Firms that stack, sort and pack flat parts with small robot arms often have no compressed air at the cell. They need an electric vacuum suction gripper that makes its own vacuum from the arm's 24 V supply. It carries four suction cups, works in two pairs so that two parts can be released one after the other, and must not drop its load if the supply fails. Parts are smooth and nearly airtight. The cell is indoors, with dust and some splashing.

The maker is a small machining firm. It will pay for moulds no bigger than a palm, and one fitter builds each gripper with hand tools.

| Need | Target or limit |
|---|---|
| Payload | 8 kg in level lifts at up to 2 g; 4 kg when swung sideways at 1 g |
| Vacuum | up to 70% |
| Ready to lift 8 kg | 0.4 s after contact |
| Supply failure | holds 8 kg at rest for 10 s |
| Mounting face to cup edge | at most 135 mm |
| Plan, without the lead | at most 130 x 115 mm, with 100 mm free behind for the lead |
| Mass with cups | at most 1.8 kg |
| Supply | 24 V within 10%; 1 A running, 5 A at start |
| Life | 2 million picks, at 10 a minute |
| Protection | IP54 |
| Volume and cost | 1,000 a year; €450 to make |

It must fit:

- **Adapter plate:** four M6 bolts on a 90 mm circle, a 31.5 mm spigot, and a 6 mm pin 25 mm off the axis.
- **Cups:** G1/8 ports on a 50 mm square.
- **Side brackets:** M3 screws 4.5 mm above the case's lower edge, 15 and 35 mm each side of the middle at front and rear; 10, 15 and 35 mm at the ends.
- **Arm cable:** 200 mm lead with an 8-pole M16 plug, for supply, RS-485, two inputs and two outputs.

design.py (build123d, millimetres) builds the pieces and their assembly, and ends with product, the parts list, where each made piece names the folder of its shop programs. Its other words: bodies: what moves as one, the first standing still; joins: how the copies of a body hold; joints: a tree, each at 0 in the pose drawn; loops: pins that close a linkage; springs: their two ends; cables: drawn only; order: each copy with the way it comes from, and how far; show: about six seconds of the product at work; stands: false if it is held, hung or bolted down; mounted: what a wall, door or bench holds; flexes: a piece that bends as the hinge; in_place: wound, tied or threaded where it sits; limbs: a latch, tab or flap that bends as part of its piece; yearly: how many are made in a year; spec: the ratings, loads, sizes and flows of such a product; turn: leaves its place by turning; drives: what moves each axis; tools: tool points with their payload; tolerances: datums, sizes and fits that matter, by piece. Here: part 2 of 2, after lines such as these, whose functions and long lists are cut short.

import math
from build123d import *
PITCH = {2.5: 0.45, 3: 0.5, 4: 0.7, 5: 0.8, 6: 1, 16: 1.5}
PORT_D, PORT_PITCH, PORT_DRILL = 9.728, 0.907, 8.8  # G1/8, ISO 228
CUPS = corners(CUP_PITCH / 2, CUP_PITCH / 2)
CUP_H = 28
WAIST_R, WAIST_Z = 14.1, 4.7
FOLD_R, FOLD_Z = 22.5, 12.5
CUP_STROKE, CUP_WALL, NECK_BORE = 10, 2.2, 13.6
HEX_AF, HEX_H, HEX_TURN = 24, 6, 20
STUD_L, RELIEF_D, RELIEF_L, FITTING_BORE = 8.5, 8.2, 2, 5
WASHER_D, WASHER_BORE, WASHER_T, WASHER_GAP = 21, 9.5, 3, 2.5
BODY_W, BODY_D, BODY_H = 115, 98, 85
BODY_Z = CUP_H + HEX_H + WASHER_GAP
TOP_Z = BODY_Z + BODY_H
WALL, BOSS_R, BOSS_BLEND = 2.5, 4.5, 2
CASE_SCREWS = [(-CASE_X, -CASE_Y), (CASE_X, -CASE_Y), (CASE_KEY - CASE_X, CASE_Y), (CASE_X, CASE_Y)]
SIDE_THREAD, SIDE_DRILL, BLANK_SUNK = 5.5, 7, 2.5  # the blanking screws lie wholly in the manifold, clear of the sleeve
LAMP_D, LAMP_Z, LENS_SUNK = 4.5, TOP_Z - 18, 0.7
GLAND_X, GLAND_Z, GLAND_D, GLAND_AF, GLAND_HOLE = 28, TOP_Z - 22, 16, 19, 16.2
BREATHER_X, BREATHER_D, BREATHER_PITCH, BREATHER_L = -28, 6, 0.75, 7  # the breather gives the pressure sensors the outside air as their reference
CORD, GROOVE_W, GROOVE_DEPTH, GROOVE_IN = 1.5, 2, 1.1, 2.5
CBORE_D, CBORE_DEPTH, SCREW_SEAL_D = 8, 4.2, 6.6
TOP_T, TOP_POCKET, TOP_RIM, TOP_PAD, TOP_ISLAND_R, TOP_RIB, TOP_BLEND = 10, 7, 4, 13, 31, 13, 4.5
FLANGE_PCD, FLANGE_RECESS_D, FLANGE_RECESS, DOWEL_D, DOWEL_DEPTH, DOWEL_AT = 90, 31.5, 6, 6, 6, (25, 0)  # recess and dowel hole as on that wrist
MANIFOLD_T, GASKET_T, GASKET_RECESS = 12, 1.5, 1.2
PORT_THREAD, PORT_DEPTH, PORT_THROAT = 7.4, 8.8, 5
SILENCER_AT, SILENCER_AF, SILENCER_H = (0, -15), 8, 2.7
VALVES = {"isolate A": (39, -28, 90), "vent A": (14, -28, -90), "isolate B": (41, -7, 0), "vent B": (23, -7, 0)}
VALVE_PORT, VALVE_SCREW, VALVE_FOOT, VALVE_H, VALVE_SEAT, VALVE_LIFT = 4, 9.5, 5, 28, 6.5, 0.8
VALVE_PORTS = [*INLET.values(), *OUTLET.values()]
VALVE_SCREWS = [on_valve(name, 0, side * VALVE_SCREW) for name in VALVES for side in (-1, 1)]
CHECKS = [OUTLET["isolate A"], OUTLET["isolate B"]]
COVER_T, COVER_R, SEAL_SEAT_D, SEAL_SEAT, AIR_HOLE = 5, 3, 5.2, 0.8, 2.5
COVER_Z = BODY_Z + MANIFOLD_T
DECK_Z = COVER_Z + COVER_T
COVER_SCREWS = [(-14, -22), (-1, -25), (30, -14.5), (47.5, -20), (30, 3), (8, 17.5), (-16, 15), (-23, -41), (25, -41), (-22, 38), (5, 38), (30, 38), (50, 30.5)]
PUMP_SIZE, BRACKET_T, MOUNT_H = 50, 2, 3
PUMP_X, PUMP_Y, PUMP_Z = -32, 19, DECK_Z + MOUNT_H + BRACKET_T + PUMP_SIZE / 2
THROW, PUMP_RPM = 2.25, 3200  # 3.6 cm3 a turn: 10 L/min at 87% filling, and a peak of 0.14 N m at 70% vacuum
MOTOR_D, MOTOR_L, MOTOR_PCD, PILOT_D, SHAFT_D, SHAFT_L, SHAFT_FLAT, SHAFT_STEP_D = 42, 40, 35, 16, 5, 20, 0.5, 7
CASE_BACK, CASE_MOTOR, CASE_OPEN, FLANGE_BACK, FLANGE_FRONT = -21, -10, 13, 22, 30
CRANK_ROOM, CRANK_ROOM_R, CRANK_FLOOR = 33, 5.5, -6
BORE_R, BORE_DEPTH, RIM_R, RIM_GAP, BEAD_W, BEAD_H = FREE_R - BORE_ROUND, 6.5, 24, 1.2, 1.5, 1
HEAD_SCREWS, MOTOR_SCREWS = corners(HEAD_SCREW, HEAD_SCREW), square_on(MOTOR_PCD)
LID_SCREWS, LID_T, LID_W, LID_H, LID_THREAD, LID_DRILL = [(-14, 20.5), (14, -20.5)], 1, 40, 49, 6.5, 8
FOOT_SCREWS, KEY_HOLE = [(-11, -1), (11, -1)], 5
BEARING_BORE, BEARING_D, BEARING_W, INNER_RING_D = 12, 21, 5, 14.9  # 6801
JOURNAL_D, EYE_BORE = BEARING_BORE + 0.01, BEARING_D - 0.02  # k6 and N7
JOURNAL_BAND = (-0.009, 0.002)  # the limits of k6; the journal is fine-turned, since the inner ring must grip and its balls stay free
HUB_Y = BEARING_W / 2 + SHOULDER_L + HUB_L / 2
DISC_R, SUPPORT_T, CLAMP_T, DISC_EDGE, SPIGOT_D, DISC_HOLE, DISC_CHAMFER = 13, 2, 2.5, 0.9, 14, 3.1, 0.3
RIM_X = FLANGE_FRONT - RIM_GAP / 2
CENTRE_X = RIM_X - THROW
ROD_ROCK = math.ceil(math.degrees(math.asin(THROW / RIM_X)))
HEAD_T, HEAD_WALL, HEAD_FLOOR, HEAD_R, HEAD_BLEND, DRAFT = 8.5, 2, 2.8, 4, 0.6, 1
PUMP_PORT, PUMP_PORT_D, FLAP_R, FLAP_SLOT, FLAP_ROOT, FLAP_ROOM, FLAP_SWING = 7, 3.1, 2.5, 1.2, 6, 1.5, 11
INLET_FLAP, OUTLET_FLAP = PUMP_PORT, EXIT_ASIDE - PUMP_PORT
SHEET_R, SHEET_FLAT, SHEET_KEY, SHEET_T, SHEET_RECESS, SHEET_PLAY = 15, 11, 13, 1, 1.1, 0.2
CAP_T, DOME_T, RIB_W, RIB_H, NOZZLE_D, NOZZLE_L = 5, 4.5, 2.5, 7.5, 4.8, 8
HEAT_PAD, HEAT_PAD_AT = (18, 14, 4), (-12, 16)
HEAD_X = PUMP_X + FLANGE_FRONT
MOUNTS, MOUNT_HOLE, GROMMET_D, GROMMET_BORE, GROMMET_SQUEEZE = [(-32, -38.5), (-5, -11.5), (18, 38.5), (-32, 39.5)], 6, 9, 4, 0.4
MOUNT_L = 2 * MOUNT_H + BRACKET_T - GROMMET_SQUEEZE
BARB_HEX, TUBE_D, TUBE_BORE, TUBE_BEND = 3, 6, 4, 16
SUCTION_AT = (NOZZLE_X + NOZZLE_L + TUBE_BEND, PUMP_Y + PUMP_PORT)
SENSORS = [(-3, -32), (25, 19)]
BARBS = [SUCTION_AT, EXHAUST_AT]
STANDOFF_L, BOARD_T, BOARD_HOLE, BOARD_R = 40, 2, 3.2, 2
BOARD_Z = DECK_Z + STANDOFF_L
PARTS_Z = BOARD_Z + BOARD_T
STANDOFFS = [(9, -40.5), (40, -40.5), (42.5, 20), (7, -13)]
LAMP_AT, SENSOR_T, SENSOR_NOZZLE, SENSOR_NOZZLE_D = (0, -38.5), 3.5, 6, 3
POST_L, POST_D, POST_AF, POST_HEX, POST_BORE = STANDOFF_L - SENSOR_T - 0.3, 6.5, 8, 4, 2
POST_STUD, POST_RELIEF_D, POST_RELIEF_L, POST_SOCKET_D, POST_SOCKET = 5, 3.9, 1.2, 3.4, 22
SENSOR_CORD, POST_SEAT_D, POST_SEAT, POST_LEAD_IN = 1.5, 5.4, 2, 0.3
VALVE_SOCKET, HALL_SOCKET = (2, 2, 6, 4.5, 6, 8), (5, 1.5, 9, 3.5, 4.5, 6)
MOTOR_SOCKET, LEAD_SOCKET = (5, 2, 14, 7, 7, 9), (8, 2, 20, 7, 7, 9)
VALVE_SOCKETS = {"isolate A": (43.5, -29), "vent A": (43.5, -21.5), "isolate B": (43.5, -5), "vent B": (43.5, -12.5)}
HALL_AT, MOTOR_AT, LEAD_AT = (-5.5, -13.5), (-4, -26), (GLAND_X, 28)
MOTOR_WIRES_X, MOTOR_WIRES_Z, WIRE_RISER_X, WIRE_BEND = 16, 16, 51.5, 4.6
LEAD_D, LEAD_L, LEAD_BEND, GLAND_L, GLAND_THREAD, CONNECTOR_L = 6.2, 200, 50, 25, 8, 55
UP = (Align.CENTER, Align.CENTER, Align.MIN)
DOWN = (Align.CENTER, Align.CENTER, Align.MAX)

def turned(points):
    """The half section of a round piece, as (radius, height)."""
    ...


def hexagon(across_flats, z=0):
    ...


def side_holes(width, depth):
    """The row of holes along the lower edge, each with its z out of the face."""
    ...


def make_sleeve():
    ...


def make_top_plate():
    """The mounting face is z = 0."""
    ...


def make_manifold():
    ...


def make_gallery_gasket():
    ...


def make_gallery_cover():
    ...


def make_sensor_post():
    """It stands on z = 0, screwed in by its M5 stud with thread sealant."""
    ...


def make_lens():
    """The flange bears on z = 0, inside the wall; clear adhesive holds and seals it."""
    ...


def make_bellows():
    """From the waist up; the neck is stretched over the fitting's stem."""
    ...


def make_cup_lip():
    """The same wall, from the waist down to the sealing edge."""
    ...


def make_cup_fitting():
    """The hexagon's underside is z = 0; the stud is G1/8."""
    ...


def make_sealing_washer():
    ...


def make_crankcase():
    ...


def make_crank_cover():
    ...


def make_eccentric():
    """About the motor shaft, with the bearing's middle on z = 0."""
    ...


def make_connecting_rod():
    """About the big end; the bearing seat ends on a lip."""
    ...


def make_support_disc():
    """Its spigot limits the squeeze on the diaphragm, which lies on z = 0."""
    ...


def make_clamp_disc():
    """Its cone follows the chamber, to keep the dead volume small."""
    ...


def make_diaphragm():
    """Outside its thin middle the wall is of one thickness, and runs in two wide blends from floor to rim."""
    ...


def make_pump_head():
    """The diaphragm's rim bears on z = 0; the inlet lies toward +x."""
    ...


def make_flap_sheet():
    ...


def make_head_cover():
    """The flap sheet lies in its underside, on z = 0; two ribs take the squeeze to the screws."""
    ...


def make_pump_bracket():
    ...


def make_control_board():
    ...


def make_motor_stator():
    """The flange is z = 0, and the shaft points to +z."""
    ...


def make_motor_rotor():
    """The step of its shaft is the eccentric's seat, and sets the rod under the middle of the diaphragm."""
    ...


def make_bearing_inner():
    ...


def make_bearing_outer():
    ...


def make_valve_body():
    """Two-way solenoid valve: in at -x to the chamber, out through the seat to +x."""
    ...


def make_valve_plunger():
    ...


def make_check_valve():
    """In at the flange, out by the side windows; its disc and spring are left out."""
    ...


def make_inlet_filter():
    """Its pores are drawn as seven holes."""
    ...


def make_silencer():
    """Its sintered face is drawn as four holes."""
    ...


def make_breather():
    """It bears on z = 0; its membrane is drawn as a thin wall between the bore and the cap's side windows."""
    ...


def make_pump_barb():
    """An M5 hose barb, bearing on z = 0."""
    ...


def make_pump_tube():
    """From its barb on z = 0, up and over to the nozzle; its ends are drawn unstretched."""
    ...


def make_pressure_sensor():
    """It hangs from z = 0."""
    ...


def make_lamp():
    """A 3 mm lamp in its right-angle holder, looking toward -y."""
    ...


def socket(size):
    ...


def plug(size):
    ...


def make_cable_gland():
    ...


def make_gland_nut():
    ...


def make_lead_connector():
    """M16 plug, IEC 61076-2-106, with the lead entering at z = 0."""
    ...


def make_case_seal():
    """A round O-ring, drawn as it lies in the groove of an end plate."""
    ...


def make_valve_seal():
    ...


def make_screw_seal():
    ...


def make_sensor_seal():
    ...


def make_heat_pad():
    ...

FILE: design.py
def make_grommet():
    with BuildPart() as grommet:
        Cylinder(GROMMET_D / 2, 2 * MOUNT_H + BRACKET_T, align=UP)
        with BuildSketch(Plane.XY.offset(MOUNT_H)):
            Circle(GROMMET_D)
            Circle(MOUNT_HOLE / 2, mode=Mode.SUBTRACT)
        extrude(amount=BRACKET_T, mode=Mode.SUBTRACT)
        Hole(GROMMET_BORE / 2)
    return grommet.part


def make_mount_screw():
    """The shoulder bears on z = 0."""
    with BuildPart() as screw:
        revolve(turned([(0, -4.5), (1.15, -4.5), (1.5, -4.15), (1.5, 0), (GROMMET_BORE / 2, 0), (GROMMET_BORE / 2, MOUNT_L), (4, MOUNT_L), (4, MOUNT_L + 2), (0, MOUNT_L + 2)]))
        extrude(hexagon(2, MOUNT_L + 2), -1.5, mode=Mode.SUBTRACT)
    return screw.part


def make_standoff():
    with BuildPart() as standoff:
        extrude(hexagon(5), STANDOFF_L)
        Cylinder(1.5, 4.5, align=DOWN)
        with Locations((0, 0, STANDOFF_L)):
            Hole(1.5, 7)
    return standoff.part


def screw(d, length, head, key, key_depth):
    """A socket screw: head is its outline from the shank up to the top face."""
    with BuildPart() as part:
        revolve(turned([(0, -length), (0.38 * d, -length), (d / 2, 0.12 * d - length), *head, (0, head[-1][1])]))
        extrude(hexagon(key, head[-1][1]), -key_depth, mode=Mode.SUBTRACT)
    return part.part


def cap_screw(d, length):
    r, key = {2.5: (2.25, 2), 4: (3.5, 3)}[d]
    return screw(d, length, [(d / 2, 0), (r, 0), (r, 0.9 * d), (0.9 * r, d)], key, 0.55 * d)


def button_screw(length):
    return screw(3, length, [(1.5, 0), (2.85, 0), (2.85, 0.25), (2.6, 0.66), (2, 1.25), (1.3, 1.65)], 2, 1.1)


def flat_screw(length):
    return screw(3, length, [(1.5, -1.86), (3.36, 0)], 2, 1.3)


def set_screw(length):
    return screw(3, length, [(1.5, 0)], 1.5, 2)


# ---------------------------------------------------------------- places
# Seals, gaskets, filters, grommets and the heat pad are drawn at their free size, into what squeezes them

def spots(points, z, turn=Location()):
    return [Pos(x, y, z) * turn for x, y in points]


def copies(piece, places):
    return [place * piece for place in places]


PUMP = Pos(PUMP_X, PUMP_Y, PUMP_Z)
ALONG_SHAFT = Rot(X=90)  # z toward the motor
HEAD = PUMP * Location(Plane.YZ)  # z toward the head
MOTOR = PUMP * Pos(Y=CASE_MOTOR) * Rot(X=-90) * Rot(Z=180)
BIG_END = PUMP * Pos(X=-THROW)
VALVE_PLACES = [Pos(x, y, DECK_Z) * Rot(Z=turn) for x, y, turn in VALVES.values()]
GLAND = Pos(GLAND_X, BODY_D / 2, GLAND_Z) * Rot(X=-90)
LEAD_TURN = (GLAND_X - LEAD_BEND, BODY_D / 2 + GLAND_L + LEAD_BEND, GLAND_Z)
LEAD_END = (round(LEAD_TURN[0] - (LEAD_L - GLAND_L - CONNECTOR_L - math.pi * LEAD_BEND / 2)), *LEAD_TURN[1:])


if __name__ == "__main__":
    case_screw, short_button, long_button = cap_screw(4, 16), button_screw(6), button_screw(8)
    assembly = Compound(children=[
        Pos(Z=TOP_Z) * Rot(X=180) * make_top_plate(),  # Top plate-1
        Pos(Z=BODY_Z) * make_sleeve(),  # Sleeve-1
        Pos(Z=BODY_Z) * make_manifold(),  # Manifold-1
        *copies(make_case_seal(), [Pos(Z=COVER_Z - GROOVE_IN), Pos(Z=TOP_Z - TOP_T + GROOVE_IN)]),  # Case seal
        *copies(make_screw_seal(), spots(CASE_SCREWS, COVER_Z - SEAL_SEAT / 2) + spots(CASE_SCREWS, TOP_Z - TOP_T - SEAL_SEAT / 2)),  # Screw seal
        *copies(case_screw, spots(CASE_SCREWS, TOP_Z - CBORE_DEPTH)),  # Top screw
        *copies(case_screw, spots(CASE_SCREWS, BODY_Z + CBORE_DEPTH, Rot(X=180))),  # Bottom screw
        *copies(set_screw(4), [Pos(Z=BODY_Z) * hole * Pos(Z=-BLANK_SUNK) for hole in side_holes(BODY_W, BODY_D)]),  # Blanking screw
        Pos(0, WALL - BODY_D / 2, LAMP_Z) * Rot(X=90) * make_lens(),  # Lens-1
        *copies(make_bellows(), spots(CUPS, 0)),  # Bellows
        *copies(make_cup_lip(), spots(CUPS, 0)),  # Cup lip
        *copies(make_cup_fitting(), spots(CUPS, CUP_H, Rot(Z=HEX_TURN))),  # Cup fitting
        *copies(make_sealing_washer(), spots(CUPS, BODY_Z - WASHER_GAP / 2)),  # Sealing washer
        Pos(*SILENCER_AT, BODY_Z) * Rot(X=180) * make_silencer(),  # Silencer-1
        *copies(make_inlet_filter(), spots(CUPS, (CUP_H + HEX_H + STUD_L + BODY_Z + PORT_DEPTH) / 2)),  # Inlet filter
        *copies(make_check_valve(), spots(CHECKS, COVER_Z - GASKET_RECESS)),  # Check valve
        Pos(Z=COVER_Z - GASKET_RECESS) * make_gallery_gasket(),  # Gallery gasket-1
        Pos(Z=COVER_Z) * make_gallery_cover(),  # Gallery cover-1
        *copies(flat_screw(10), spots(COVER_SCREWS, DECK_Z)),  # Cover screw
        *copies(make_valve_seal(), spots(VALVE_PORTS, DECK_Z - SEAL_SEAT / 2)),  # Valve seal
        *copies(make_valve_body(), VALVE_PLACES),  # Valve body
        *copies(make_valve_plunger(), [place * Pos(Z=VALVE_SEAT) for place in VALVE_PLACES]),  # Valve plunger
        *copies(cap_screw(2.5, 8), spots(VALVE_SCREWS, DECK_Z + VALVE_FOOT)),  # Valve screw
        *copies(make_pump_barb(), spots(BARBS, DECK_Z)),  # Pump barb
        *copies(make_pump_tube(), spots(BARBS, DECK_Z + BARB_HEX)),  # Pump tube
        *copies(make_sensor_post(), spots(SENSORS, DECK_Z)),  # Sensor post
        *copies(make_sensor_seal(), spots(SENSORS, DECK_Z + POST_L - POST_SEAT + SENSOR_CORD / 2)),  # Sensor seal
        Pos(Z=DECK_Z + MOUNT_H) * make_pump_bracket(),  # Pump bracket-1
        *copies(make_grommet(), spots(MOUNTS, DECK_Z)),  # Grommet
        *copies(make_mount_screw(), spots(MOUNTS, DECK_Z)),  # Mount screw
        PUMP * make_crankcase(),  # Crankcase-1
        *copies(long_button, [PUMP * p for p in spots(FOOT_SCREWS, -PUMP_SIZE / 2 - BRACKET_T, Rot(X=180))]),  # Foot screw
        MOTOR * make_motor_stator(),  # Motor stator-1
        MOTOR * make_motor_rotor(),  # Motor rotor-1
        *copies(long_button, [MOTOR * p for p in spots(MOTOR_SCREWS, CRANK_FLOOR - CASE_MOTOR)]),  # Motor screw
        PUMP * ALONG_SHAFT * make_eccentric(),  # Eccentric-1
        PUMP * Pos(0, HUB_Y, SHAFT_FLAT - SHAFT_D / 2 - 6) * Rot(X=180) * set_screw(6),  # Set screw-1
        BIG_END * ALONG_SHAFT * Pos(Z=-BEARING_W / 2) * make_bearing_inner(),  # Bearing inner-1
        BIG_END * ALONG_SHAFT * Pos(Z=-BEARING_W / 2) * make_bearing_outer(),  # Bearing outer-1
        BIG_END * Rot(X=-90) * make_connecting_rod(),  # Connecting rod-1
        HEAD * Pos(Z=CENTRE_X - RIM_GAP / 2) * make_support_disc(),  # Support disc-1
        HEAD * Pos(Z=RIM_X) * make_diaphragm(),  # Diaphragm-1
        HEAD * Pos(Z=CENTRE_X + RIM_GAP / 2) * make_clamp_disc(),  # Clamp disc-1
        HEAD * Pos(Z=CENTRE_X + RIM_GAP / 2 + CLAMP_T - 0.04) * flat_screw(12),  # Diaphragm screw-1
        HEAD * Pos(Z=FLANGE_FRONT) * make_pump_head(),  # Pump head-1
        HEAD * Pos(Z=FLANGE_FRONT + HEAD_T) * make_flap_sheet(),  # Flap sheet-1
        HEAD * Pos(Z=FLANGE_FRONT + HEAD_T) * make_head_cover(),  # Head cover-1
        *copies(button_screw(20), [HEAD * p for p in spots(HEAD_SCREWS, FLANGE_FRONT + HEAD_T + CAP_T)]),  # Head screw
        PUMP * Pos(Y=CASE_OPEN + LID_T) * ALONG_SHAFT * make_crank_cover(),  # Crank cover-1
        *copies(short_button, [PUMP * ALONG_SHAFT * p for p in spots(LID_SCREWS, -CASE_OPEN - LID_T, Rot(X=180))]),  # Crank cover screw
        Pos(*HEAT_PAD_AT, PUMP_Z + PUMP_SIZE / 2) * make_heat_pad(),  # Heat pad-1
        *copies(make_standoff(), spots(STANDOFFS, DECK_Z)),  # Standoff
        Pos(Z=BOARD_Z) * make_control_board(),  # Control board-1
        *copies(short_button, spots(STANDOFFS, PARTS_Z)),  # Board screw
        *copies(make_pressure_sensor(), spots(SENSORS, BOARD_Z)),  # Pressure sensor
        Pos(*LAMP_AT, PARTS_Z) * make_lamp(),  # Lamp-1
        *copies(socket(VALVE_SOCKET), spots(VALVE_SOCKETS.values(), PARTS_Z, Rot(Z=90))),  # Valve socket
        *copies(plug(VALVE_SOCKET), spots(VALVE_SOCKETS.values(), PARTS_Z, Rot(Z=90))),  # Valve plug
        Pos(*MOTOR_AT, PARTS_Z) * Rot(Z=90) * socket(MOTOR_SOCKET),  # Motor socket-1
        Pos(*MOTOR_AT, PARTS_Z) * Rot(Z=90) * plug(MOTOR_SOCKET),  # Motor plug-1
        Pos(*HALL_AT, PARTS_Z) * Rot(Z=90) * socket(HALL_SOCKET),  # Hall socket-1
        Pos(*HALL_AT, PARTS_Z) * Rot(Z=90) * plug(HALL_SOCKET),  # Hall plug-1
        Pos(*LEAD_AT, PARTS_Z) * socket(LEAD_SOCKET),  # Lead socket-1
        Pos(*LEAD_AT, PARTS_Z) * plug(LEAD_SOCKET),  # Lead plug-1
        Pos(BREATHER_X, BODY_D / 2, GLAND_Z) * Rot(X=-90) * make_breather(),  # Breather-1
        GLAND * make_cable_gland(),  # Cable gland-1
        GLAND * Pos(Z=-WALL - 3) * make_gland_nut(),  # Gland nut-1
        Pos(*LEAD_END) * Rot(Y=-90) * make_lead_connector(),  # Lead connector-1
    ])


# ---------------------------------------------------------------- wiring

def poles(size):
    """Where a socket's poles lie along it."""
    return [(k - (size[0] - 1) / 2) * size[1] for k in range(size[0])]


def wire(d, colour, *points):
    return {"d": d, "finish": f"{colour} plastic", "through": [["frame", list(at), list(way)] for at, way in points]}


RISE, FALL, RIGHT = (0, 0, 1), (0, 0, -1), (1, 0, 0)


def motor_wires(d, colours, at, size):
    """Up from the motor's lead block, and over into the plug."""
    x, top = PUMP_X + MOTOR_WIRES_X, PARTS_Z + size[5]
    r = WIRE_BEND
    return [wire(d, colour, ((x, at[1] + v, PUMP_Z + MOTOR_WIRES_Z), RISE), ((x, at[1] + v, top), RISE), ((x + r, at[1] + v, top + r), RIGHT),
                 ((at[0] - r, at[1] + v, top + r), RIGHT), ((at[0], at[1] + v, top), FALL))
            for colour, v in zip(colours, poles(size))]


def valve_wires(name):
    """From the coil under the board to its edge, up beside it, and over into the plug."""
    (x, y, _), (px, py), top = VALVES[name], VALVE_SOCKETS[name], PARTS_Z + VALVE_SOCKET[5]
    r, coil = (WIRE_RISER_X - px) / 2, DECK_Z + VALVE_H
    return [wire(1, colour, ((x, y + v, coil), RISE), ((x + r, y + v, coil + r), RIGHT), ((WIRE_RISER_X - r, (py if "vent" in name else y) + v, coil + r), RIGHT),
                 ((WIRE_RISER_X, (py if "vent" in name else y) + v, coil + 2 * r), RISE), ((WIRE_RISER_X, py + v, top), RISE), ((px + r, py + v, top + r), (-1, 0, 0)), ((px, py + v, top), FALL))
            for colour, v in zip(("red", "black"), poles(VALVE_SOCKET))]


def lead_cores():
    """From the end of the sheath, fanned out and over into the plug; the two supply cores are 0.5 mm2, the others 0.14 mm2."""
    (x, y), top, start = LEAD_AT, PARTS_Z + LEAD_SOCKET[5], BODY_D / 2 - GLAND_THREAD
    colours = ("brown", "blue", "white", "black", "green", "orange", "yellow", "pink")
    return [wire(1.5 if k < 2 else 1, colour, ((x + u / 4, start, GLAND_Z + (-1) ** k * 0.7), (0, -1, 0.6)), ((x + 0.85 * u, y + 4.5, top + 4.5), (u / 20, -1, 0)), ((x + u, y, top), FALL))
            for k, (colour, u) in enumerate(zip(colours, poles(LEAD_SOCKET)))]


# ---------------------------------------------------------------- product

def made(name, material, finish, **more):
    return {name: {"folder": name.lower().replace(" ", "_"), "material": material, "finish": finish, **more}}


def bought(name, what, finish=None, **more):
    return {name: {"bought": what, **({"finish": finish} if finish else {}), **more}}


def thread(male, d, start, end, at=(0, 0), pitch=None):
    return {"male": male, "d": d, "pitch": pitch or PITCH.get(d, PORT_PITCH), "from": [*at, start], "to": [*at, end]}


def each(name, count):
    return [f"{name}-{k + 1}" for k in range(count)]


def put(what, way, travel=30, **more):
    return {"put": what if isinstance(what, list) else [what], "from": list(way), "travel": travel, **more}


def flap(name, x, way):
    """A tongue of the flap sheet, which the air bends open."""
    box = [[x - FLAP_R - 0.2, 1 - FLAP_ROOT, -0.5], [x + FLAP_R + 0.2, FLAP_R + 0.2, SHEET_T + 0.5]]
    root = [HEAD_X + HEAD_T + SHEET_T / 2, PUMP_Y + x, PUMP_Z + 1 - FLAP_ROOT]
    return {"name": name, "of": "Flap sheet-1", "box": box, "at": root, "axis": [0, way, 0], "range": [0, FLAP_SWING]}


def flow(start, end, opened, **more):
    return {"of": "air", "bar": 0.7, "in": list(start), "out": list(end), "open": opened, "bore": 1.5, **more}


def cups_at(travel):
    return dict.fromkeys(CUP_JOINTS, travel)


def pump_stroke(k):
    """Half a turn: odd strokes push air out, even ones draw it from the cups."""
    draws = k % 2 == 0
    flaps = {"inlet flap": FLAP_SWING * draws, "outlet flap": FLAP_SWING * (not draws)}
    return {"move": {"pump shaft": 180 * k, **flaps, **cups_at(CUP_STROKE * (k // 2 + 1) / (SHOW_STROKES // 2 + 1))}, "seconds": 0.35, "steady": True}


def valves_at(kind, lift):
    return {name: lift for name in VALVES if name.startswith(kind)}


ALLOY, ANODISED = "aluminium 6061-T6", "#a4a5a8 anodised aluminium"
MOTOR_NAME = "brushless motor 42 x 40 with Hall sensors and stepped shaft, 24 V 16 W 3200 rpm, 3.8 A peak, with 120 C thermal cut-out in the winding on two leads"
BEARING_NAME = "ball bearing 6801-2RS C3, 12 x 21 x 5, greased for life"  # C3, since both rings are pressed; sealed, since the crank room is dry
VALVE_NAME = "solenoid valve 2/2 normally closed, 24 V 2 W, orifice 2.2, for vacuum"
CUP_NAME = "bellows suction cup B40, 1.5 folds, moulded in one piece of NBR"
REAR, FRONT, LEFT = (0, 1, 0), (0, -1, 0), (-1, 0, 0)
SOLDERED = [*each("Pressure sensor", 2), "Lamp-1", *each("Valve socket", 4), "Motor socket-1", "Hall socket-1", "Lead socket-1"]
PLUGGED = [*zip(each("Valve plug", 4), each("Valve socket", 4)), *((f"{n} plug-1", f"{n} socket-1") for n in ("Motor", "Hall", "Lead"))]
BLANKS = each("Blanking screw", 20)
SHOW_STROKES = 8
CUP_JOINTS = [f"cup {k + 1}" for k in range(4)]

product = {
    "name": "Electric vacuum gripper",
    "yearly": 1000,
    "pieces": {
        **made("Top plate", ALLOY, ANODISED),
        **made("Sleeve", "aluminium 6063-T6", ANODISED),
        **made("Manifold", ALLOY, ANODISED, threads=[thread(False, PORT_D, 0, PORT_THREAD, at) for at in CUPS]),
        **made("Gallery cover", ALLOY, "aluminium"),
        **made("Gallery gasket", "rubber NBR", "black rubber"),
        **made("Sensor post", ALLOY, "aluminium", threads=[thread(True, 5, -POST_RELIEF_L, -POST_STUD)]),
        **made("Lens", "PC", "#5fb0d0 plastic"),
        **made("Cup fitting", ALLOY, "aluminium", threads=[thread(True, PORT_D, HEX_H + RELIEF_L, HEX_H + STUD_L)]),
        **made("Sealing washer", "rubber NBR", "black rubber"),
        **made("Pump bracket", "aluminium 5052-H32", "aluminium"),
        **made("Crankcase", ALLOY, "aluminium"),
        **made("Crank cover", "aluminium 5052-H32", "aluminium"),
        **made("Eccentric", "brass C360", "brass"),
        **made("Connecting rod", ALLOY, "aluminium"),
        **made("Support disc", ALLOY, "aluminium"),
        **made("Clamp disc", ALLOY, "aluminium"),
        **made("Diaphragm", "rubber EPDM", "black rubber"),
        **made("Flap sheet", "rubber EPDM", "black rubber"),
        **made("Pump head", "PPS-GF40", "dark grey plastic"),
        **made("Head cover", "PPS-GF40", "dark grey plastic"),
        **made("Control board", "FR4", "green plastic"),
        **bought("Bellows", CUP_NAME, "black rubber", material="rubber NBR", grams=8.3),
        **bought("Cup lip", CUP_NAME, "black rubber", material="rubber NBR", grams=1.5),
        **bought("Motor stator", MOTOR_NAME, "black paint", material="steel", grams=150, threads=[thread(False, 3, 0, -6, at) for at in MOTOR_SCREWS]),
        **bought("Motor rotor", MOTOR_NAME, "steel", material="steel", grams=48),
        **bought("Bearing inner", BEARING_NAME, "steel", material="steel"),
        **bought("Bearing outer", BEARING_NAME, "steel", material="steel"),
        **bought("Valve body", VALVE_NAME, "black plastic", grams=26),
        **bought("Valve plunger", VALVE_NAME, "stainless steel", material="stainless steel", grams=3),
        **bought("Check valve", "cartridge check valve 7 x 6, opens at 1 kPa", "white plastic", material="acetal", grams=0.2),
        **bought("Inlet filter", "needle felt filter disc 9 x 4, 25 micron", "white felt", material="felt", grams=0.05),
        **bought("Silencer", "flat sintered silencer and exhaust filter M5", "nickel", material="brass", grams=1.5, threads=[thread(True, 5, 0, -5)]),
        **bought("Pump barb", "hose barb M5 for 4 mm bore, with sealing ring", "nickel", material="brass", grams=2.2, threads=[thread(True, 5, 0, -4)]),
        **bought("Breather", "screw-in vent M6 x 0.75 with ePTFE membrane and sealing ring, IP67", "black plastic", material="PA6", grams=0.5,
                 threads=[thread(True, BREATHER_D, 0, -BREATHER_L, pitch=BREATHER_PITCH)]),
        **bought("Pump tube", "soft polyurethane tube 6 x 4", "#7fb2e0 plastic", material="TPE", grams=0.8, tube=TUBE_D),
        **bought("Case seal", "O-ring 122 x 1.5 NBR", "black rubber", material="rubber NBR", grams=0.9),
        **bought("Valve seal", "ORING 3x1", "black rubber", material="rubber NBR"),
        **bought("Screw seal", "ORING 4.5x1", "black rubber", material="rubber NBR"),
        **bought("Sensor seal", "ORING 2.8x1.5", "black rubber", material="rubber NBR"),
        **bought("Heat pad", "soft thermal gap pad 18 x 14 x 4, 5 W/mK, adhesive on one side", "grey rubber", material="silicone", grams=3),
        **bought("Grommet", "damping grommet 9 x 8 for a 6 mm hole", "blue rubber", material="rubber", grams=0.4),
        **bought("Mount screw", "shoulder screw M3, shoulder 4 x 7.6", "steel", material="steel", grams=1.7, threads=[thread(True, 3, 0, -4.5)]),
        **bought("Standoff", "hexagon standoff M3 x 40, male and female", "brass", material="brass", grams=7, threads=[thread(True, 3, 0, -4.5), thread(False, 3, STANDOFF_L, STANDOFF_L - 7)]),
        **bought("Pressure sensor", "pressure sensor XGZP6859D, 0 to -100 kPa, 3.3 V", "black plastic", grams=0.4),
        **bought("Lamp", "red and blue LED 3 mm, three leads with common anode, in right-angle holder, 10 mA", "#5fb0d0 plastic", grams=0.4),
        **bought("Valve socket", "JST PH header, 2 poles, 2 A", "white plastic", grams=0.2),
        **bought("Valve plug", "JST PH plug, 2 poles, 2 A", "white plastic", grams=0.1),
        **bought("Motor socket", "Molex CLIK-Mate 2.0 header, 5 poles, 4 A", "white plastic", grams=0.7),
        **bought("Motor plug", "Molex CLIK-Mate 2.0 plug, 5 poles, 4 A", "white plastic", grams=0.4),
        **bought("Hall socket", "JST ZH header, 5 poles, 1 A", "white plastic", grams=0.2),
        **bought("Hall plug", "JST ZH plug, 5 poles, 1 A", "white plastic", grams=0.1),
        **bought("Lead socket", "Molex CLIK-Mate 2.0 header, 8 poles, 4 A", "white plastic", grams=1),
        **bought("Lead plug", "Molex CLIK-Mate 2.0 plug, 8 poles, 4 A", "white plastic", grams=0.6),
        **bought("Cable gland", "GLAND M16", "black plastic"),
        **bought("Gland nut", "gland lock nut M16 x 1.5", "nickel", material="brass", grams=3, threads=[thread(False, GLAND_D, 0, 3)]),
        **bought("Lead connector", "moulded M16 plug, 8 poles, 60 V 5 A", "black plastic", grams=24),
        **bought("Top screw", "ISO4762 M4x16"),
        **bought("Bottom screw", "ISO4762 M4x16"),
        **bought("Blanking screw", "ISO4026 M3x4", "blackened steel"),
        **bought("Cover screw", "ISO10642 M3x10"),
        **bought("Valve screw", "ISO4762 M2.5x8"),
        **bought("Foot screw", "ISO7380 M3x8"),
        **bought("Motor screw", "ISO7380 M3x8"),
        **bought("Set screw", "ISO4026 M3x6"),
        **bought("Diaphragm screw", "ISO10642 M3x12"),
        **bought("Head screw", "ISO7380 M3x20"),
        **bought("Crank cover screw", "ISO7380 M3x6"),
        **bought("Board screw", "ISO7380 M3x6"),
    },
    "bodies": {
        "frame": ["Top plate-1"],
        "crank": ["Motor rotor-1", "Eccentric-1", "Set screw-1", "Bearing inner-1"],
        "rod": ["Connecting rod-1", "Bearing outer-1", "Support disc-1", "Clamp disc-1", "Diaphragm screw-1"],
        **{f"plunger {name}": [copy] for name, copy in zip(VALVES, each("Valve plunger", 4))},
        **{f"lip {k + 1}": [copy] for k, copy in enumerate(each("Cup lip", 4))},
    },
    # Every screw in the pump, the mounts and the case, and each blanking screw, goes in with thread locker; only the diaphragm screw's is listed
    "joins": [
        ["Lens-1", "Sleeve-1", "glue"],
        ["Heat pad-1", "Crankcase-1", "glue"],
        ["Diaphragm screw-1", "Clamp disc-1", "glue"],  # the locker also seals its countersink
        # Both rings take retaining compound as well
        ["Bearing inner-1", "Eccentric-1", "press"],
        ["Bearing outer-1", "Connecting rod-1", "press"],
        *[[copy, "Control board-1", "solder"] for copy in SOLDERED],
        *[[a, b, "press"] for a, b in PLUGGED],  # their own latches or detents hold the plugs
        # The rubber is stretched over the barb, and catches behind it
        *[[f"Bellows-{k}", f"Cup fitting-{k}", "press"] for k in (1, 2, 3, 4)],
        *[[f"Pump tube-{k}", f"Pump barb-{k}", "press"] for k in (1, 2)],
        *[[copy, "Head cover-1", "press"] for copy in each("Pump tube", 2)],
    ],
    # The pump rides on its grommets by a few tenths, and counts as part of the frame
    # The rod has no slideway, since the diaphragm guides it; the cups also tilt a little as they fold
    "joints": [
        {"name": "pump shaft", "type": "hinge", "on": "frame", "moves": "crank", "at": [PUMP_X, PUMP_Y, PUMP_Z], "axis": REAR},
        {"name": "diaphragm", "type": "turn-slide", "on": "frame", "moves": "rod", "at": [PUMP_X + CENTRE_X, PUMP_Y, PUMP_Z], "axis": RIGHT, "about": REAR,
         "range": {"slide": [0, 2 * THROW], "turn": [-ROD_ROCK, ROD_ROCK]}, "flexes": "Diaphragm-1"},
        *[{"name": name, "type": "slide", "on": "frame", "moves": f"plunger {name}", "at": [x, y, DECK_Z + VALVE_SEAT], "axis": RISE, "range": [0, VALVE_LIFT]} for name, (x, y, _) in VALVES.items()],
        *[{"name": name, "type": "slide", "on": "frame", "moves": f"lip {k + 1}", "at": [*CUPS[k], FOLD_Z], "axis": RISE, "range": [0, CUP_STROKE]} for k, name in enumerate(CUP_JOINTS)],
    ],
    "springs": [{"copy": f"Bellows-{k + 1}", "from": ["frame", [*at, CUP_H]], "to": [f"lip {k + 1}", [*at, WAIST_Z]]} for k, at in enumerate(CUPS)],
    "limbs": [flap("inlet flap", INLET_FLAP, -1), flap("outlet flap", OUTLET_FLAP, 1)],
    "loops": [{"between": ["rod", "crank"], "at": [PUMP_X - THROW, PUMP_Y, PUMP_Z], "axis": REAR}],
    "drives": [
        {"joint": "pump shaft", "by": ["Motor stator-1", "Motor rotor-1"], "rated": 0.045, "peak": 0.19, "speed": PUMP_RPM * 6, "brake": False},
        *[{"joint": name, "by": [f"Valve body-{k + 1}", f"Valve plunger-{k + 1}"], "rated": 3, "peak": 4, "speed": 80, "brake": False} for k, name in enumerate(VALVES)],
    ],
    "tools": [{"on": "Manifold-1", "at": [0, 0, 0], "payload_kg": 8}],
    # Supply: 24 V from the arm's controller by the lead (plug 5 A, cores 0.5 mm2), about 0.65 A while it pumps and 3.8 A for a start,
    # through slow fuse F1 (3 A) and the polarity diode, and past the surge diode, which clamps at 42 V.
    # Rails on the board: 5 V 0.6 A from converter U2 (Hall sensors, gate drive, lamp); 3.3 V 0.6 A from regulator U3 (controller, comparator, transceiver, pressure sensors).
    # Motor: bridge Q1 to Q6 (60 V, 7 A; 0.4 W at the peak) and a 1 W shunt, by three phase wires; its Hall sensors go to controller U1 by five wires.
    # The bridge gets its 24 V through the thermal cut-out in the motor's winding (normally closed, 5 A DC), by two more wires in the motor's plug.
    # Comparator U8 and latch U7 shut the bridge after 0.1 s of stall, without the controller.
    # Valves: switches Q10 to Q13 (0.2 A each, 85 mA a coil) by two wires each. Pressure sensors and lamp are soldered to the board.
    # Signals: two outputs by the self-protecting 60 V switches U14 and U15, two inputs by dividers, and RS485 by U4; each bears a short to 24 V.
    # The tool has no brake, fan or stop input: without the 24 V all four valves shut, and the vacuum keeps the load until it leaks away.
    "cables": [
        wire(LEAD_D, "black", ((GLAND_X, BODY_D / 2 - GLAND_THREAD, GLAND_Z), REAR), ((GLAND_X, BODY_D / 2 + GLAND_L, GLAND_Z), REAR), (LEAD_TURN, LEFT), (LEAD_END, LEFT)),
        *lead_cores(),
        *motor_wires(1.5, ("yellow", "green", "blue", "white", "white"), MOTOR_AT, MOTOR_SOCKET),  # the white pair is the thermal cut-out's
        *motor_wires(1, ("red", "yellow", "green", "blue", "black"), HALL_AT, HALL_SOCKET),
        *[one for name in VALVES for one in valve_wires(name)],
    ],
    "order": [
        {"put": ["Manifold-1"]},
        {"put": ["Case seal-1"], "in_place": "opened"},  # each case seal is stretched over its plate
        put(each("Check valve", 2), RISE),
        put("Gallery gasket-1", RISE),
        put("Gallery cover-1", RISE),
        put(each("Cover screw", len(COVER_SCREWS)), RISE),
        put(each("Pump barb", 2), RISE),
        put(each("Standoff", 4), RISE),
        put(each("Valve seal", 8), RISE),
        *[put([f"Valve body-{k}", f"Valve plunger-{k}"], RISE, 50) for k in (1, 2, 3, 4)],
        put(each("Valve screw", 8), RISE, 50),
        {"group": "rod", "steps": [
            {"put": ["Connecting rod-1"]},
            put(["Bearing inner-1", "Bearing outer-1"], REAR),
            put("Eccentric-1", REAR),
        ]},
        {"group": "bracket", "steps": [{"put": ["Pump bracket-1"]}, put(each("Grommet", 4), RISE)]},
        {"group": "pump", "steps": [
            {"put": ["Crankcase-1"]},
            put("@rod", RIGHT, 60),
            put(["Motor stator-1", "Motor rotor-1"], FRONT, 50),
            put(each("Motor screw", 4), REAR, 40),
            put("Set screw-1", FALL, 40),  # with the eccentric pushed home on the shaft's step, and the flat in view from the open side
            put("Crank cover-1", REAR),
            put(each("Crank cover screw", 2), REAR),
            put("Support disc-1", RIGHT),
            put("Diaphragm-1", RIGHT),
            put("Clamp disc-1", RIGHT),
            put("Diaphragm screw-1", RIGHT),
            put("Pump head-1", RIGHT),
            put("Flap sheet-1", RIGHT),
            put("Head cover-1", RIGHT),
            put(each("Head screw", 4), RIGHT),
            put("@bracket", FALL),
            put(each("Foot screw", 2), FALL),
        ]},
        put("@pump", RISE, 70),
        put(each("Mount screw", 4), RISE, 70),
        put(each("Sensor post", 2), RISE, 70),
        put(each("Sensor seal", 2), RISE),
        {"put": each("Pump tube", 2), "in_place": "threaded"},  # bent by hand, and pushed on at both ends
        {"group": "board", "steps": [
            {"put": ["Control board-1"]},
            put(SOLDERED[2:], RISE),
            put(SOLDERED[:2], FALL),
        ]},
        put("@board", RISE, 40),
        put(each("Board screw", 4), RISE),
        put([a for a, _ in PLUGGED[:-1]], RISE),
        put(each("Screw seal", 8)[:4], RISE),
        put("Heat pad-1", RISE),
        {"group": "sleeve", "steps": [
            {"put": ["Sleeve-1"]},
            put("Lens-1", REAR, 10),
            put("Breather-1", REAR),
            put("Cable gland-1", REAR),  # it comes on the finished lead, whose inner plug goes edgeways through the wall's hole and the nut
            put("Gland nut-1", FRONT, 10),
        ]},
        put("@sleeve", RISE, 90),
        put(each("Bottom screw", 4), FALL),
        put("Lead connector-1", LEFT),  # it comes moulded on the lead
        put("Lead plug-1", RISE, 40),
        put(each("Screw seal", 8)[4:], RISE),
        {"group": "top", "steps": [{"put": ["Top plate-1"]}, {"put": ["Case seal-2"], "in_place": "opened"}]},
        put("@top", RISE),
        put(each("Top screw", 4), RISE),
        put(BLANKS[:4], FRONT, 15), put(BLANKS[4:10], RIGHT, 15), put(BLANKS[10:14], REAR, 15), put(BLANKS[14:], LEFT, 15),
        put("Silencer-1", FALL),
        put(each("Inlet filter", 4), FALL),
        put(each("Sealing washer", 4), FALL),
        put(each("Cup fitting", 4), FALL),
        *[put([f"Bellows-{k}", f"Cup lip-{k}"], FALL) for k in (1, 2, 3, 4)],
    ],

    "show": [
        {"light": True, "seconds": 0.3},
        {"move": cups_at(CUP_STROKE / 5), "seconds": 0.6},
        {"move": valves_at("isolate", VALVE_LIFT), "seconds": 0.3},
        *[pump_stroke(k) for k in range(1, SHOW_STROKES + 1)],
        {"move": {"inlet flap": 0}, "seconds": 0.1},
        {"move": valves_at("isolate", 0), "seconds": 0.6},
        {"move": valves_at("vent", VALVE_LIFT), "seconds": 0.3},
        {"move": cups_at(0), "seconds": 0.8},
        {"move": valves_at("vent", 0), "seconds": 0.3},
    ],
    "tolerances": {"Eccentric": {"features": [{"at": [-THROW - JOURNAL_D / 2, 0, 0], "size": JOURNAL_BAND, "ra": 0.8}]}},
    "stands": False,
    "mounted": ["Top plate-1", "Lead connector-1"],  # bolted to the adapter plate, and plugged into the arm's cable
    "spec": {
        "grams": 1500,
        "volts": 24, "watts": 16, "ip": 54,
        "mates": [["Top plate-1", f"PCD {FLANGE_PCD}"], ["Manifold-1", "G1/8"]],
        "loads": [{"on": copy, "newtons": 8 * 9.81 * 2 / 4, "way": FALL} for copy in each("Bellows", 4)],  # 8 kg at 2 g
        "flows": [
            *[flow((*CUPS[k], CUP_H), (*SUCTION_AT, DECK_Z + 15), {name: VALVE_LIFT}, shut={name: 0}) for k, name in ((0, "isolate A"), (2, "isolate B"))],
            *[flow((*SILENCER_AT, BODY_Z + 2), (*CUPS[k], CUP_H), {name: VALVE_LIFT}, shut={name: 0}) for k, name in ((1, "vent A"), (3, "vent B"))],
            flow((*SUCTION_AT, DECK_Z + 15), (*SILENCER_AT, BODY_Z + 2), {"inlet flap": FLAP_SWING, "outlet flap": FLAP_SWING}),
        ],
    },
}
